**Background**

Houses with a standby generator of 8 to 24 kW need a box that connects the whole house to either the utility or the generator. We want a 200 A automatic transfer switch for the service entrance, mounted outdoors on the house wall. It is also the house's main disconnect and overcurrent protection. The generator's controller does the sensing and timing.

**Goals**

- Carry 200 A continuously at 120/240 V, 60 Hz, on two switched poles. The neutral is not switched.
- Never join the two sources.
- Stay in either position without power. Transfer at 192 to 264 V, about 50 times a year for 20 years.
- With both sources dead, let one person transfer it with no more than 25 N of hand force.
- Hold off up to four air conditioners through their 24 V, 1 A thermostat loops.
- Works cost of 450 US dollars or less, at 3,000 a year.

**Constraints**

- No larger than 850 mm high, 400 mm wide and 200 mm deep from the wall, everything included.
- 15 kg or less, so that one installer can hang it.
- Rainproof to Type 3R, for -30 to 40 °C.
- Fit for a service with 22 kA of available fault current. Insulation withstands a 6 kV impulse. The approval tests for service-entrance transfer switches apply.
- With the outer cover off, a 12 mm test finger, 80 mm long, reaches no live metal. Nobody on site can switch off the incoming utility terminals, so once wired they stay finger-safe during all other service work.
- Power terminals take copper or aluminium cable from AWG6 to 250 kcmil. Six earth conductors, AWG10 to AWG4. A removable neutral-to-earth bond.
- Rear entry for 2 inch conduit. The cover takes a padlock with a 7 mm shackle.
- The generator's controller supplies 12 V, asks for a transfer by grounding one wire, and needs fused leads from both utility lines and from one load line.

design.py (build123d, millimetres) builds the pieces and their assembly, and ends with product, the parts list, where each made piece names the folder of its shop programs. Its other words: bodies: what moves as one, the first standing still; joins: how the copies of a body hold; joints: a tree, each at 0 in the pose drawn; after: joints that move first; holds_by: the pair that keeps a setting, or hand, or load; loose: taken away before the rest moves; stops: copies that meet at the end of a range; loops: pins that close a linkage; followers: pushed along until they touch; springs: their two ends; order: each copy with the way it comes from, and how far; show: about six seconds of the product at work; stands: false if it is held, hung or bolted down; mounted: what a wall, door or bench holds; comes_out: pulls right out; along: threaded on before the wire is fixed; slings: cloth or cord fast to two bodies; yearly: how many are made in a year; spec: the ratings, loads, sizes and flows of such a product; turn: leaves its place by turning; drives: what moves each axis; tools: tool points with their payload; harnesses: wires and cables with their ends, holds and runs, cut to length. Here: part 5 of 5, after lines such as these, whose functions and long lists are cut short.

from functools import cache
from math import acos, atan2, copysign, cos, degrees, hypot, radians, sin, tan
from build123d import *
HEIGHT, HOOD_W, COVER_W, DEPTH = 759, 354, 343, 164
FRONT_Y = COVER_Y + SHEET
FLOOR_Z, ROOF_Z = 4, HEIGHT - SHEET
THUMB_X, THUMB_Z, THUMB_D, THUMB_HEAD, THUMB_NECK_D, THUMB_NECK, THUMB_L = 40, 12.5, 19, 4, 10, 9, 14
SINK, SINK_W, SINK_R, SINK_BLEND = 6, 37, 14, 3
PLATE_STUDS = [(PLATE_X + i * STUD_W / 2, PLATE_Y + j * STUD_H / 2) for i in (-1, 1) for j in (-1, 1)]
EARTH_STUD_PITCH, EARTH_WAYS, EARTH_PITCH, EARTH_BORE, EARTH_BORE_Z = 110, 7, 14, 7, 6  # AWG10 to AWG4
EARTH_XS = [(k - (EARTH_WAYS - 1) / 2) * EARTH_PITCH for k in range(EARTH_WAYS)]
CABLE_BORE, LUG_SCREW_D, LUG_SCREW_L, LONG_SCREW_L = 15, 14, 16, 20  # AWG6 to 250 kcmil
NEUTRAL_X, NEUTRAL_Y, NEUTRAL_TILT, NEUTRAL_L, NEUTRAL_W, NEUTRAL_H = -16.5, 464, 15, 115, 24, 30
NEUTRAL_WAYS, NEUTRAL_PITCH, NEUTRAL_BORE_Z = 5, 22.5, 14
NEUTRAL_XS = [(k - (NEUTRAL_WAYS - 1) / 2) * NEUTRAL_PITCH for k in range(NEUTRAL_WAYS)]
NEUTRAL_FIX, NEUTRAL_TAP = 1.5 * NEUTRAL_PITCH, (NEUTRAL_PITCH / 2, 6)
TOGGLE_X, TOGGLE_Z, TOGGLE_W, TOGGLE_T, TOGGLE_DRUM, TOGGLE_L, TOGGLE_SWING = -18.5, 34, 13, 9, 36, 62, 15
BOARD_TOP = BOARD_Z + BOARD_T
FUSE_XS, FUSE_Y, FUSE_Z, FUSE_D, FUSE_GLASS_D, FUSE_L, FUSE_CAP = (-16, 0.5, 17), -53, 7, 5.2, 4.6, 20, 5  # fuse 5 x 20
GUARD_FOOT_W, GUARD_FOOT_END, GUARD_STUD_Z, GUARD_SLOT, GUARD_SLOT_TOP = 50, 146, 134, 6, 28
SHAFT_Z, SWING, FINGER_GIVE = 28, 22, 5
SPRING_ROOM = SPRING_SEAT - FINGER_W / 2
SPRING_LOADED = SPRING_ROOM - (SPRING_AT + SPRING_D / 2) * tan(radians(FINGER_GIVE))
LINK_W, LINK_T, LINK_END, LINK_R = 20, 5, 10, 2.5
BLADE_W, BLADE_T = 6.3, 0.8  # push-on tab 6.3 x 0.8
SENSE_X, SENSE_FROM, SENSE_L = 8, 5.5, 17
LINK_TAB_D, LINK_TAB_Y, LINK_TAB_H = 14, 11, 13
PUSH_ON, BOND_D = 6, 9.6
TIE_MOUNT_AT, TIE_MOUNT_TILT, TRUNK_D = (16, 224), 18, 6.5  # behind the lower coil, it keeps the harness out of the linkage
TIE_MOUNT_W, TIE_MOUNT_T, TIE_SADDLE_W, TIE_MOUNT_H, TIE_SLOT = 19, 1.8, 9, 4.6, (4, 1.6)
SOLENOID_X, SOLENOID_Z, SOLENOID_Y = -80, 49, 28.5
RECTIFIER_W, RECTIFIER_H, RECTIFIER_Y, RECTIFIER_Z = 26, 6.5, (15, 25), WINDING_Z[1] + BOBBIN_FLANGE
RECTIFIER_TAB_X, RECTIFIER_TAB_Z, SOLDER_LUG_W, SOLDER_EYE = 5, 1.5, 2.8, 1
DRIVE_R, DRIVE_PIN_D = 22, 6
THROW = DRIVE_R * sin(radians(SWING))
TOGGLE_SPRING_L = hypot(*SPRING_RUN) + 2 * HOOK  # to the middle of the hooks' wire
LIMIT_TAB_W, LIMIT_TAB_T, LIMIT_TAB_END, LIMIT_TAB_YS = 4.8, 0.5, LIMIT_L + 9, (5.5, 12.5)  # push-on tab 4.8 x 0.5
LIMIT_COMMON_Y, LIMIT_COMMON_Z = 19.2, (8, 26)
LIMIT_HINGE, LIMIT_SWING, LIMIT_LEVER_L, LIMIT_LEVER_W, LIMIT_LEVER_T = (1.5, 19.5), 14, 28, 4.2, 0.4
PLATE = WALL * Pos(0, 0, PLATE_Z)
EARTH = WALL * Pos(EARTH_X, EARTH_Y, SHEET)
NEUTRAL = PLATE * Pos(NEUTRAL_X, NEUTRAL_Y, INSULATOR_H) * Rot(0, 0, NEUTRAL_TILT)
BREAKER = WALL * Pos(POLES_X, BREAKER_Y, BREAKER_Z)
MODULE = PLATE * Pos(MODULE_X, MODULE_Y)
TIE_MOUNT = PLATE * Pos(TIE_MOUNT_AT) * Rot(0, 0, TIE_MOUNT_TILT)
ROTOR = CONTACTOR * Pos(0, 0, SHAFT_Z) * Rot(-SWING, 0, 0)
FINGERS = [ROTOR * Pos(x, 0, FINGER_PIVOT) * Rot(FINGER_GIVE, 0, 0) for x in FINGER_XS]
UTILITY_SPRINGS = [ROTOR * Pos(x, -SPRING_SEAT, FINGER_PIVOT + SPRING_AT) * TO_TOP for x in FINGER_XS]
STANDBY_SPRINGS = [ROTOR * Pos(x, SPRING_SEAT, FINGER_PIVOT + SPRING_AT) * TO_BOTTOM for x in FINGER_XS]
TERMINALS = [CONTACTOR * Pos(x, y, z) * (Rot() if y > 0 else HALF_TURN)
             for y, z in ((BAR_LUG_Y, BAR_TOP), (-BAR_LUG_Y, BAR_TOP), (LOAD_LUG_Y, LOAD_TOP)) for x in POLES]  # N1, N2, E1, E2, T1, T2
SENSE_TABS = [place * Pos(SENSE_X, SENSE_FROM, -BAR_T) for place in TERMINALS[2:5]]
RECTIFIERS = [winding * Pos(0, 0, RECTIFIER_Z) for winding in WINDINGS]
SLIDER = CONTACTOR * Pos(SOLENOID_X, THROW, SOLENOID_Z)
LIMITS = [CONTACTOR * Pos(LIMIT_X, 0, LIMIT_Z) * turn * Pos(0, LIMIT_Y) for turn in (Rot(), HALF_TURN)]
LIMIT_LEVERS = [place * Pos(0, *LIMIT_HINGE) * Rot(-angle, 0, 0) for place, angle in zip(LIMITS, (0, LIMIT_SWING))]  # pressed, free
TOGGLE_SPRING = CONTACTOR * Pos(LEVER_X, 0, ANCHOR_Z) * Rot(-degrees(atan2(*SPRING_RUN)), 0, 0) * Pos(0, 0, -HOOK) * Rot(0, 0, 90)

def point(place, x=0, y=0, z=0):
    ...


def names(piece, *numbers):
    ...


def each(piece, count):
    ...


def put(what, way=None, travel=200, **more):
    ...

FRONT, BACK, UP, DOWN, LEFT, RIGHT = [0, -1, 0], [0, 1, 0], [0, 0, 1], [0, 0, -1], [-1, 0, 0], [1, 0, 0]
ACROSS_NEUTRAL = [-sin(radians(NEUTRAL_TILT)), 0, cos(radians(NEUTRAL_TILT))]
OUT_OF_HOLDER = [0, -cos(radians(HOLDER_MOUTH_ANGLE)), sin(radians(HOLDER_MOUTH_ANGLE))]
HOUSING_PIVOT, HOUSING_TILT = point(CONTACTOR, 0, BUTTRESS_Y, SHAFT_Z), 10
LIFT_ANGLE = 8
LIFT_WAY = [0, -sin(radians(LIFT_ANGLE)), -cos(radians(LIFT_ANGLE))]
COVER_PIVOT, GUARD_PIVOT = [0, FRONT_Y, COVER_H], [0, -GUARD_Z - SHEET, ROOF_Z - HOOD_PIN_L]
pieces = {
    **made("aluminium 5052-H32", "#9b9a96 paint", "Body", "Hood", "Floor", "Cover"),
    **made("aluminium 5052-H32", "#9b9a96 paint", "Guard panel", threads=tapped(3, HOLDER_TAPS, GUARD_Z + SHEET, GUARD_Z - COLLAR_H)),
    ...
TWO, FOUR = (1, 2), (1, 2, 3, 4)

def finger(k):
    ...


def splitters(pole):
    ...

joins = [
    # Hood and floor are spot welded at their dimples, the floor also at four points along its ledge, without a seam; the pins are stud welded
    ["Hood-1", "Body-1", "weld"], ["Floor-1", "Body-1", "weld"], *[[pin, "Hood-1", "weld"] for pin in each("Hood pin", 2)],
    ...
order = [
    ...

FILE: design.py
    *[{"group": f"pole {p}", "steps": [
        put(f"Contact carrier-{p}"),
        *[step for k, way in ((2 * p - 1, LEFT), (2 * p, RIGHT)) for step in (
            put(f"@finger {k}", way, 40), put([f"Utility spring-{k}", f"Standby spring-{k}"], way, 40), put(f"Carrier cover-{k}", way, 40))],
        put(f"Finger pin-{p}", RIGHT, 50), put(f"Finger clip-{p}", DOWN, 30), put(f"@bar {p + 4}", DOWN, 30)]} for p in TWO],
    *[{"group": f"chute {p}", "steps": [
        put(f"Chute side-{2 * p - 1}"), put(splitters(p) + names("Chute end", 2 * p - 1, 2 * p) + names("Chute divider", p), RIGHT, 20),
        put(f"Chute side-{2 * p}", RIGHT, 20)]} for p in TWO],
    # Each source bar is slid outward until its yoke lies on the anvils, and is then screwed down.
    {"group": "housing", "steps": [put("Pole housing-1"), *[put(f"@bar {k}", FRONT) for k in FOUR],
                                   put(each("Bar washer", 8), BACK), put(each("Utility bar screw", 4) + each("Bar screw", 4), BACK),
                                   *[put([f"Limit switch-{k}", f"Limit lever-{k}", f"Limit button-{k}"], LEFT) for k in TWO], put(each("Limit screw", 2), LEFT)]},
    {"group": "rotor", "steps": [put("Inner cheek-1"), put("Contact shaft-1", RIGHT, 30), put("Handle socket-1", LEFT, 30), put("Outer cheek-1", LEFT, 30),
                                 put(["Toggle pin-1", "Drive pin-1", "Pivot pin-1"], LEFT, 40), put("Limit cam-1", RIGHT), put("Thrust washer-1", RIGHT),
                                 put("@pole 1", RIGHT), put("@pole 2", RIGHT), put("Shaft clip-1", FRONT)]},
    {"group": "bracket", "steps": [put("Pivot bracket-1"), put("Pivot bush-1", LEFT, 60), put("Anchor pin-1", RIGHT, 20)]},
    *[{"group": f"core {k}", "steps": [put(f"Core-{k}"), put(f"Plunger buffer-{k}", inward, 30)]} for k, inward in ((1, DOWN), (2, UP))],
    *[{"group": f"coil {k}", "steps": [put(f"Bobbin-{k}"), put(f"Winding-{k}", in_place="wound"), put(f"Coil wrap-{k}", in_place="wound"),
                                       put(f"Rectifier-{k}", out, 30), put(f"@core {k}", out, 40)]} for k, out in ((1, UP), (2, DOWN))],
    *[{"group": f"solenoid {k}", "steps": [put(f"Coil frame-{k}"), put(f"@coil {k}", LEFT, 80), put(f"Guide tube-{k}", inward, 50),
                                           put(f"Core washer-{k}", out, 30), put(f"Core screw-{k}", out, 30), put(f"Frame film-{k}", RIGHT, 30)]}
      for k, out, inward in ((1, UP, DOWN), (2, DOWN, UP))],
    {"group": "operator", "steps": [put("Plunger link-1"), put("Plunger-1", UP, 40), put("Plunger-2", DOWN, 40), put(each("Plunger pin", 2), LEFT, 30),
                                    put("@solenoid 1", UP, 80), put("@solenoid 2", DOWN, 80)]},
    # Journals, thrust washer, spring hooks, drive pin and plungers are greased as they go in, with a synthetic PTFE grease for -40 to 150 C.
    {"group": "contactor", "steps": [
        put("Contactor base-1"), put("@rotor", FRONT), put(names("Bar washer", 9, 10, 11, 12), BACK), put(names("Bar screw", 5, 6, 7, 8), BACK),
        put(names("Cable lug", 3, 4), FRONT), put(names("Lug washer", 3, 4), FRONT), put(names("Lug bolt", 3, 4), FRONT), put(names("Lug screw", 3, 4), FRONT),
        put("@housing", FRONT, turn={"at": HOUSING_PIVOT, "axis": LEFT, "angle": HOUSING_TILT}), put(each("Housing screw", 4), FRONT),
        put(each("Cable lug", 2), FRONT), put(each("Lug washer", 2), FRONT), put(each("Lug bolt", 2), FRONT), put(each("Lug screw", 2), FRONT),
        # The spring is hung on the toggle pin, and a jig holds it at its fitted length until the anchor pin is through its hook and the operator is screwed on.
        put("Toggle spring-1", BACK), put("@bracket", LEFT), put("@operator", LEFT), put(each("Frame screw", 4), LEFT),
        *[put(f"Ear {piece}-{k}", path=[[0, 0, 12 * side], [-60, 0, 0]]) for k, side in ((1, -1), (2, 1)) for piece in ("washer", "screw")],
        put("@chute 1", FRONT), put("@chute 2", FRONT), put("Arc cover-1", FRONT), put("Cover clip-1", FRONT)]},
    {"group": "neutral", "steps": [put("Neutral bar-1"), put(each("Neutral insulator", 2), BACK),
                                   put(each("Neutral bar washer", 2), BACK), put(each("Neutral bar screw", 2), BACK), put(each("Neutral screw", 5), FRONT)]},
    {"group": "board", "steps": [put("Control board-1"), put(["Load terminals-1", "Control terminals-1", "Harness header-1"] + each("Fuse clip", 6), FRONT),
                                 put(each("Board support", 2), BACK, 30)]},
    {"group": "module", "steps": [put("Module case-1"), put("@board", BACK), put(each("Board screw", 3) + each("Long board screw", 2), BACK),
                                  put(each("Fuse", 3) + ["Spare fuse-1"], FRONT)]},
    {"group": "handle", "steps": [put("Handle rod-1"), put("Handle grip-1", LEFT)]},
    {"group": "breaker", "steps": [
        put(["Breaker base-1", "Breaker cover-1", "Breaker handle-1", "Trip button-1", "Phase barrier-1"]
            + each("Breaker terminal", 4) + each("Breaker case screw", 6)),
        put(each("Bus link", 2), DOWN), put(each("Line lug", 2), UP),
        put(each("Terminal washer", 4), FRONT), put(each("Terminal bolt", 4), FRONT), put(each("Line screw", 2), FRONT)]},
    {"group": "panel", "steps": [
        put("Backplate-1"), put("Tie mount-1", FRONT), put("Shroud sill-1", FRONT), put(each("Sill screw", 2), FRONT), put("@contactor", FRONT),
        put(each("Foot washer", 5), FRONT), put(each("Foot screw", 4), FRONT), put("Bracket screw-1", FRONT),
        put("@breaker", FRONT), put(each("Breaker washer", 2), FRONT), put(each("Breaker screw", 2), FRONT),
        put(each("Link tab", 2), FRONT), put(each("Link washer", 2), FRONT), put(each("Link bolt", 2), FRONT),
        put("@neutral", FRONT), put(each("Insulator washer", 2), FRONT), put(each("Insulator screw", 2), FRONT), put("@module", FRONT),
        put("Neutral tap screw-1", ACROSS_NEUTRAL)]},
    put("@panel", FRONT), put(each("Plate washer", 4), FRONT), put(each("Plate nut", 4), FRONT),
    put("Earth bar-1", FRONT), put(each("Earth washer", 2), FRONT), put(each("Earth nut", 2), FRONT), put(each("Earth screw", 7), FRONT),
    put("Line shroud-1", FRONT), put(each("Shroud screw", 2), FRONT),
    {"group": "guard", "steps": [put("Guard panel-1"), put("Guard liner-1", BACK, 40), put("Guard label-1", FRONT, 40),
                                 put("Handle holder-1", FRONT), put(each("Holder screw", 2), FRONT)]},
    put("@guard", turn={"at": GUARD_PIVOT, "axis": LEFT, "angle": LIFT_ANGLE}, path=[[20 * v for v in LIFT_WAY], [0, -100, 0]]),
    put("Wing nut-1", path=[[0, 0, 30], [0, -80, 0]]),
    put("@handle", path=[[12 * v for v in OUT_OF_HOLDER], [0, -150, 0]]),
    put("Cover-1", turn={"at": COVER_PIVOT, "axis": LEFT, "angle": LIFT_ANGLE}, path=[[20 * v for v in LIFT_WAY], [0, -100, 0]]),
    put("Nameplate-1", FRONT, 40), put("Thumbscrew-1", FRONT, 40),
]


def spade(width, copy, at, out):
    return {"on": copy, "by": f"spade {width}", "at": at, "out": out, "row": RIGHT}


def tied(*via):
    return {"via": list(via), "cover": "white ties"}


# Supplies, whose cables the installer brings:
#   utility, 120/240 V 200 A: line lugs, breaker, bus links, upper contact bars N1 and N2
#   generator, 120/240 V up to 200 A: front cable lugs, lower contact bars E1 and E2
#   load: fingers, braids, load bars, rear cable lugs T1 and T2; the neutral is not switched
#   12 V 0.5 A from the generator's controller: control terminals 194 and 0; it grounds 23 to work the transfer relay
# Loads, all on the control harness:
#   utility coil, 240 V, 7.5 A rms for 25 ms: N1 behind its fuse, a resettable fuse, the relay's break contact, 126, upper limit switch, rectifier, N2 behind its fuse
#   standby coil, likewise: E1, a ceramic fuse, a resettable fuse, the relay's make contact, 205, rectifier, lower limit switch, E2
#   utility sensing N1, N2 and the battery charger T1, neutral: a 6.3 A fuse in each live wire, control terminals
# Earthing: bar and backplate are nutted to masked metal of the body; wing nut and thumbscrew clamp masked faces of guard and cover to the floor.
#   Both coil frames are screwed to the pivot bracket, and this to the backplate, under serrated washers.
ALONG_NEUTRAL = [-cos(radians(NEUTRAL_TILT)), 0, -sin(radians(NEUTRAL_TILT))]

bond = {
    "name": "Neutral bond",
    "after": "Earth nut-1",
    "ends": {
        "earth": {"on": "Earth bar-1", "by": "screw", "at": point(EARTH, EARTH_XS[-1], -4, EARTH_BORE_Z), "out": DOWN, "mm2": 35},
        "neutral": {"on": "Neutral bar-1", "by": "screw", "out": ACROSS_NEUTRAL, "mm2": 120,
                    "at": point(NEUTRAL, NEUTRAL_XS[-1], LUG_SCREW_D / 2, NEUTRAL_BORE_Z - (CABLE_BORE - BOND_D) / 2)},
    },
    "runs": [["earth", 138, [7, -17, 585], [11, -35, 540], "neutral"]],
    "wires": [["PE", "earth.1", "neutral.1", "AWG2 600 V green"]],
}

control_harness = {
    "name": "Control",
    "after": "@module",
    "ends": {
        "plug": {"board": "Control board-1", "ref": "J3"},
        **{f"n{k}": spade(BLADE_W, f"Link tab-{k}", point(TERMINALS[k - 1], 0, LINK_TAB_Y, LINK_T + LINK_TAB_H - PUSH_ON), FRONT) for k in TWO},
        **{end: spade(BLADE_W, f"Sense tab-{k}", point(SENSE_TABS[k - 1], 0, SENSE_L - PUSH_ON, -BLADE_T / 2), DOWN) for k, end in enumerate(("e1", "e2", "t1"), 1)},
        **{f"limit{k}{blade}": spade(LIMIT_TAB_W, f"Limit switch-{k}", point(LIMITS[k - 1], 0, y, tip - PUSH_ON), FRONT)
           for k in TWO for blade, y, tip in (("a", LIMIT_TAB_YS[0], LIMIT_TAB_END), ("b", LIMIT_COMMON_Y, LIMIT_COMMON_Z[1]))},
        **{f"coil{k}{blade}": spade(BLADE_W, f"Rectifier-{k}", point(RECTIFIERS[k - 1], x, RECTIFIER_Y[1] + 2, RECTIFIER_TAB_Z), FRONT)
           for k in TWO for blade, x in (("a", -RECTIFIER_TAB_X), ("b", RECTIFIER_TAB_X))},
        "neutral": {"on": "Neutral bar-1", "by": "ring M4", "at": point(NEUTRAL, NEUTRAL_TAP[0], NEUTRAL_W / 2, NEUTRAL_TAP[1]),
                    "out": ALONG_NEUTRAL, "row": ACROSS_NEUTRAL},
    },
    "holds": {
        "fork": {"at": [12, -50, 158], "along": [1, 0.5, -0.5]},
        "mount": {"tie": "Tie mount-1", "at": point(TIE_MOUNT, z=TIE_MOUNT_H + TRUNK_D / 2),
                  "along": [-sin(radians(TIE_MOUNT_TILT)), 0, cos(radians(TIE_MOUNT_TILT))]},
        "riser": {"at": [-30, -48, 338], "along": [-0.3, -0.5, 1]},
        "crown": {"at": [-10, -78, 382], "along": [1, -0.5, 0]},
        "poles": {"at": [41, -103, 352], "along": [1, -0.3, -1]},
        "dip": {"at": [49, -68, 96], "along": [1, -0.6, -0.5]},
        "loop": {"at": [84, -85, 103], "along": [0.6, -0.3, 1]},
    },
    "runs": [
        tied("plug", 90, [-31, -60, 205], [-18, -64, 182], "fork"),
        tied("fork", 94, [27, -32, 162], [25, -20, 188], "mount"),
        tied("mount", 128, [-2, -21, 272], [-17, -31, 308], "riser"),
        ["riser", 210, [-42, -48, 360], [-78, -45, 397], [-90, -45, 440], [-78, -45, 466], [-50, -45, 473], "neutral"],
        tied("riser", 64, [-29, -63, 369], "crown"),
        ["crown", 66, [12, -96, 378], [14, -108, 360], "coil1a"],
        ["crown", 62, [2, -98, 376], [2, -108, 360], "coil1b"],
        tied("crown", 68, [18, -88, 375], "poles"),
        ["poles", 42, [51, -108, 344], [63, -111, 339], "n1"],
        ["poles", 72, [52, -105, 345], [73, -106, 346], [95, -111, 341], "n2"],
        ["poles", 81, [57, -108, 332], [64, -111, 313], [55, -112, 301], [45, -109, 299], "limit1a"],
        ["poles", 122, [62, -110, 331], [80, -111, 310], [68, -111, 296], [54, -111, 305], [44, -102, 313], "limit1b"],
        ["fork", 78, [31, -50, 119], "dip"],
        ["dip", 166, [76, -84, 112], [78, -94, 148], [47, -104, 184], [20, -106, 198], "coil2b"],
        ["dip", 132, [36, -80, 115], [28, -97, 155], [6, -108, 190], "coil2a"],
        tied("dip", 44, [68, -78, 92], "loop"),
        ["loop", 94, [78, -62, 125], [64, -32, 148], "t1"],
        ["loop", 102, [84, -86, 145], [65, -74, 180], "e1"],
        ["loop", 102, [102, -86, 145], [97, -74, 180], "e2"],
        ["loop", 178, [95, -92, 140], [90, -102, 186], [70, -110, 226], [52, -111, 245], "limit2a"],
        ["loop", 149, [72, -93, 130], [48, -98, 168], [42, -102, 217], "limit2b"],
    ],
    "wires": [
        ["N1", "n1.1", "plug.6", "AWG18 yellow", 0.1], ["N2", "n2.1", "plug.1", "AWG18 yellow", 0.1],
        ["T1", "t1.1", "plug.5", "AWG18 blue", 5], ["NEUTRAL", "neutral.1", "plug.3", "AWG18 black", 5],
        ["126", "plug.4", "limit1b.1", "AWG18 orange"], ["126A", "limit1a.1", "coil1b.1", "AWG18 black"], ["N2F", "coil1a.1", "plug.2", "AWG18 yellow"],
        ["E1", "e1.1", "plug.8", "AWG18 brown"], ["205", "plug.7", "coil2b.1", "AWG18 violet"],
        ["205A", "coil2a.1", "limit2a.1", "AWG18 grey"], ["E2", "limit2b.1", "e2.1", "AWG18 brown"],
    ],
}

product = {
    "name": "200 A automatic transfer switch",
    "yearly": 3000,
    "pieces": pieces,
    "bodies": {
        "enclosure": ["Body-1"],
        "cover": ["Cover-1", "Nameplate-1"],
        "thumbscrew": ["Thumbscrew-1"],
        "guard": ["Guard panel-1", "Guard liner-1", "Guard label-1", "Handle holder-1", *each("Holder screw", 2), "Handle rod-1", "Handle grip-1"],
        "wing nut": ["Wing nut-1"],
        "breaker handle": ["Breaker handle-1"],
        "plungers": ["Plunger link-1", *each("Plunger", 2), *each("Plunger pin", 2)],
        "rotor": ["Contact shaft-1", "Shaft clip-1", "Thrust washer-1", *each("Contact carrier", 2), *each("Carrier cover", 4),
                  *each("Finger pin", 2), *each("Finger clip", 2), *each("Utility spring", 4), *each("Standby spring", 4),
                  "Limit cam-1", "Inner cheek-1", "Outer cheek-1", "Handle socket-1", "Toggle pin-1", "Drive pin-1", "Pivot pin-1"],
        **{f"finger {k}": finger(k) for k in FOUR},
        **{f"limit lever {k}": [f"Limit lever-{k}", f"Limit button-{k}"] for k in TWO},
    },
    "joins": joins,
    "joints": [
        # Cover and guard have no hinge or guide, and are loose only with their screw or nut off:
        # a hand then swings each out at the foot and takes it away downward, so these ranges end at no stop
        {"name": "thumbscrew", "type": "screw", "on": "enclosure", "moves": "thumbscrew", "at": [THUMB_X, FRONT_Y, THUMB_Z], "axis": FRONT,
         "pitch": 1, "range": [0, 360 * (THUMB_L + 1)], "comes_out": True},
        {"name": "cover", "type": "turn-slide", "on": "enclosure", "moves": "cover", "at": COVER_PIVOT, "axis": LIFT_WAY, "about": LEFT,
         "range": {"turn": [0, LIFT_ANGLE], "slide": [0, HEIGHT]}, "after": {"thumbscrew": 360 * (THUMB_L + 1), "cover.turn": LIFT_ANGLE},
         "loose": True, "holds_by": ["Thumbscrew-1", "Cover-1"]},
        {"name": "wing nut", "type": "screw", "on": "enclosure", "moves": "wing nut", "at": [0, -GUARD_STUD_Z, FLOOR_Z], "axis": UP,
         "pitch": 0.8, "range": [0, 360 * 28], "comes_out": True},
        {"name": "guard", "type": "turn-slide", "on": "enclosure", "moves": "guard", "at": GUARD_PIVOT, "axis": LIFT_WAY, "about": LEFT,
         "range": {"turn": [0, LIFT_ANGLE], "slide": [0, HEIGHT]},
         "after": {"thumbscrew": 360 * (THUMB_L + 1), "cover.turn": LIFT_ANGLE, "cover.slide": HEIGHT, "wing nut": 360 * 28, "guard.turn": LIFT_ANGLE},
         "loose": True, "holds_by": ["Wing nut-1", "Guard panel-1"]},
        {"name": "breaker", "type": "hinge", "on": "enclosure", "moves": "breaker handle", "at": point(BREAKER, TOGGLE_X, 0, TOGGLE_Z), "axis": RIGHT,
         "range": [0, 2 * TOGGLE_SWING], "holds_by": ["Breaker handle-1", "Breaker cover-1"]},
        {"name": "transfer", "type": "slide", "on": "enclosure", "moves": "plungers", "at": point(SLIDER), "axis": DOWN, "range": [0, 2 * THROW]},
        {"name": "contacts", "type": "hinge", "on": "enclosure", "moves": "rotor", "at": point(ROTOR), "axis": RIGHT, "range": [0, 2 * SWING]},
        *[{"name": f"finger {k}", "type": "hinge", "on": "rotor", "moves": f"finger {k}", "at": point(place), "axis": LEFT, "range": [0, 2 * FINGER_GIVE]}
          for k, place in enumerate(FINGERS, 1)],
        *[{"name": f"{source} limit", "type": "hinge", "on": "enclosure", "moves": f"limit lever {k}", "at": point(LIMIT_LEVERS[k - 1]), "axis": LEFT,
           "range": [0, LIMIT_SWING]} for k, source in enumerate(("utility", "standby"), 1)],
    ],
    "stops": [
        {"joint": "transfer", "at": 0, "between": ["Plunger-1", "Plunger buffer-1"]},
        {"joint": "transfer", "at": 2 * THROW, "between": ["Plunger-2", "Plunger buffer-2"]},
    ],
    "loops": [{"between": ["plungers", "rotor"], "type": "slot", "at": point(ROTOR, SOLENOID_X, 0, DRIVE_R), "axis": RIGHT, "along": FRONT}],
    "followers": [
        *[{"joint": f"finger {k}", "between": [f"Moving pad-{k}", f"Fixed pad-{(k + 1) // 2}"], "toward": 1} for k in FOUR],
        {"joint": "utility limit", "between": ["Limit lever-1", "Limit cam-1"], "toward": 1},
        {"joint": "standby limit", "between": ["Limit lever-2", "Limit cam-1"], "toward": -1},
    ],
    # A finger's spring follows it only as far as the middle: there the carrier's windows catch it, with 21 N, and it lets go of the finger
    "springs": [
        {"copy": "Toggle spring-1", "from": ["enclosure", point(TOGGLE_SPRING)], "to": ["rotor", point(TOGGLE_SPRING, z=TOGGLE_SPRING_L)]},
        *[{"copy": f"{spring}-{k}", "from": ["rotor", point(place)], "to": [f"finger {k}", point(place, z=length)]}
          for spring, places, length in (("Utility spring", UTILITY_SPRINGS, SPRING_LOADED), ("Standby spring", STANDBY_SPRINGS, SPRING_ROOM))
          for k, place in enumerate(places, 1)],
    ],
    "slings": [[f"Braid-{k}", "enclosure", f"finger {k}"] for k in FOUR],
    # Each finger meets its pad with 7.2 N and ends with 8.6; the four then take 1.03 and 1.24 N m, of the toggle spring's 1.84 and 2.08.
    # A toggle spring that is 2% too long and 10% too weak still gives 1.47 and 1.66, and friction takes 0.3.
    # Throwing it, greased, takes 103 N at the plungers, 1 mm into the stroke. There a coil pulls 185 N at 240 V, and 140 N at 192 V and 70 C.
    # The coils are pulsed and hold nothing. The lower solenoid is named; the upper one, its twin, drives the way back
    "drives": [{"joint": "transfer", "by": ["Winding-2", "Plunger-2"], "rated": 140, "peak": 185, "speed": 800, "brake": False}],
    "harnesses": [bond, control_harness],
    "order": order,
    "show": [
        {"move": {"thumbscrew": 360 * (THUMB_L + 1)}, "seconds": 0.5},
        {"move": {"cover.turn": LIFT_ANGLE}, "seconds": 0.4}, {"move": {"cover.slide": HEIGHT}, "seconds": 0.7},
        {"move": {"wing nut": 360 * 28}, "seconds": 0.3},
        {"move": {"guard.turn": LIFT_ANGLE}, "seconds": 0.4}, {"move": {"guard.slide": HEIGHT}, "seconds": 0.7},
        {"move": {"breaker": 2 * TOGGLE_SWING}, "seconds": 0.7}, {"move": {"transfer": 2 * THROW}, "seconds": 1},
        {"move": {"breaker": 0}, "seconds": 0.7}, {"move": {"transfer": 0}, "seconds": 1},
    ],
    "stands": False,
    "mounted": ["Body-1"],
    "spec": {
        "size": [HOOD_W, None, HEIGHT],
        "grams": 12000,
        "volts": 240, "amps": 200, "hz": 60, "ka": 22, "bil_kv": 6, "watts_lost": 55, "cooling": "AN", "ip": 24,
        "swap": {"pull": FRONT, "grip": "Fuse-1", "live": False, "tools": True},  # a fuse, with the puller on the module's case
        "work": [{"drive": "transfer", "by": "motor", "out": "contacts", "travel": 2 * SWING, "newtons": 300, "rated": 140}],
        # A hand's 100 N on the manual handle, and the weight and set of the installer's cables.
        "loads": [{"joint": "contacts", "newton_metres": 14}, *[{"on": lug, "newtons": 150, "way": DOWN} for lug in names("Cable lug", 1, 3)]],
        "mates": [["Line lug-1", "lug M8"], ["Bus link-1", "lug M8"], ["Fuse-1", "fuse 5x20"],
                  ["Fuse clip-1", "holder 5x20", point(MODULE, FUSE_XS[0], FUSE_Y, BOARD_TOP + FUSE_Z), UP],
                  ["Plate stud-1", "stud M6", point(PLATE, *PLATE_STUDS[0], -SINK), FRONT]],
    },
}
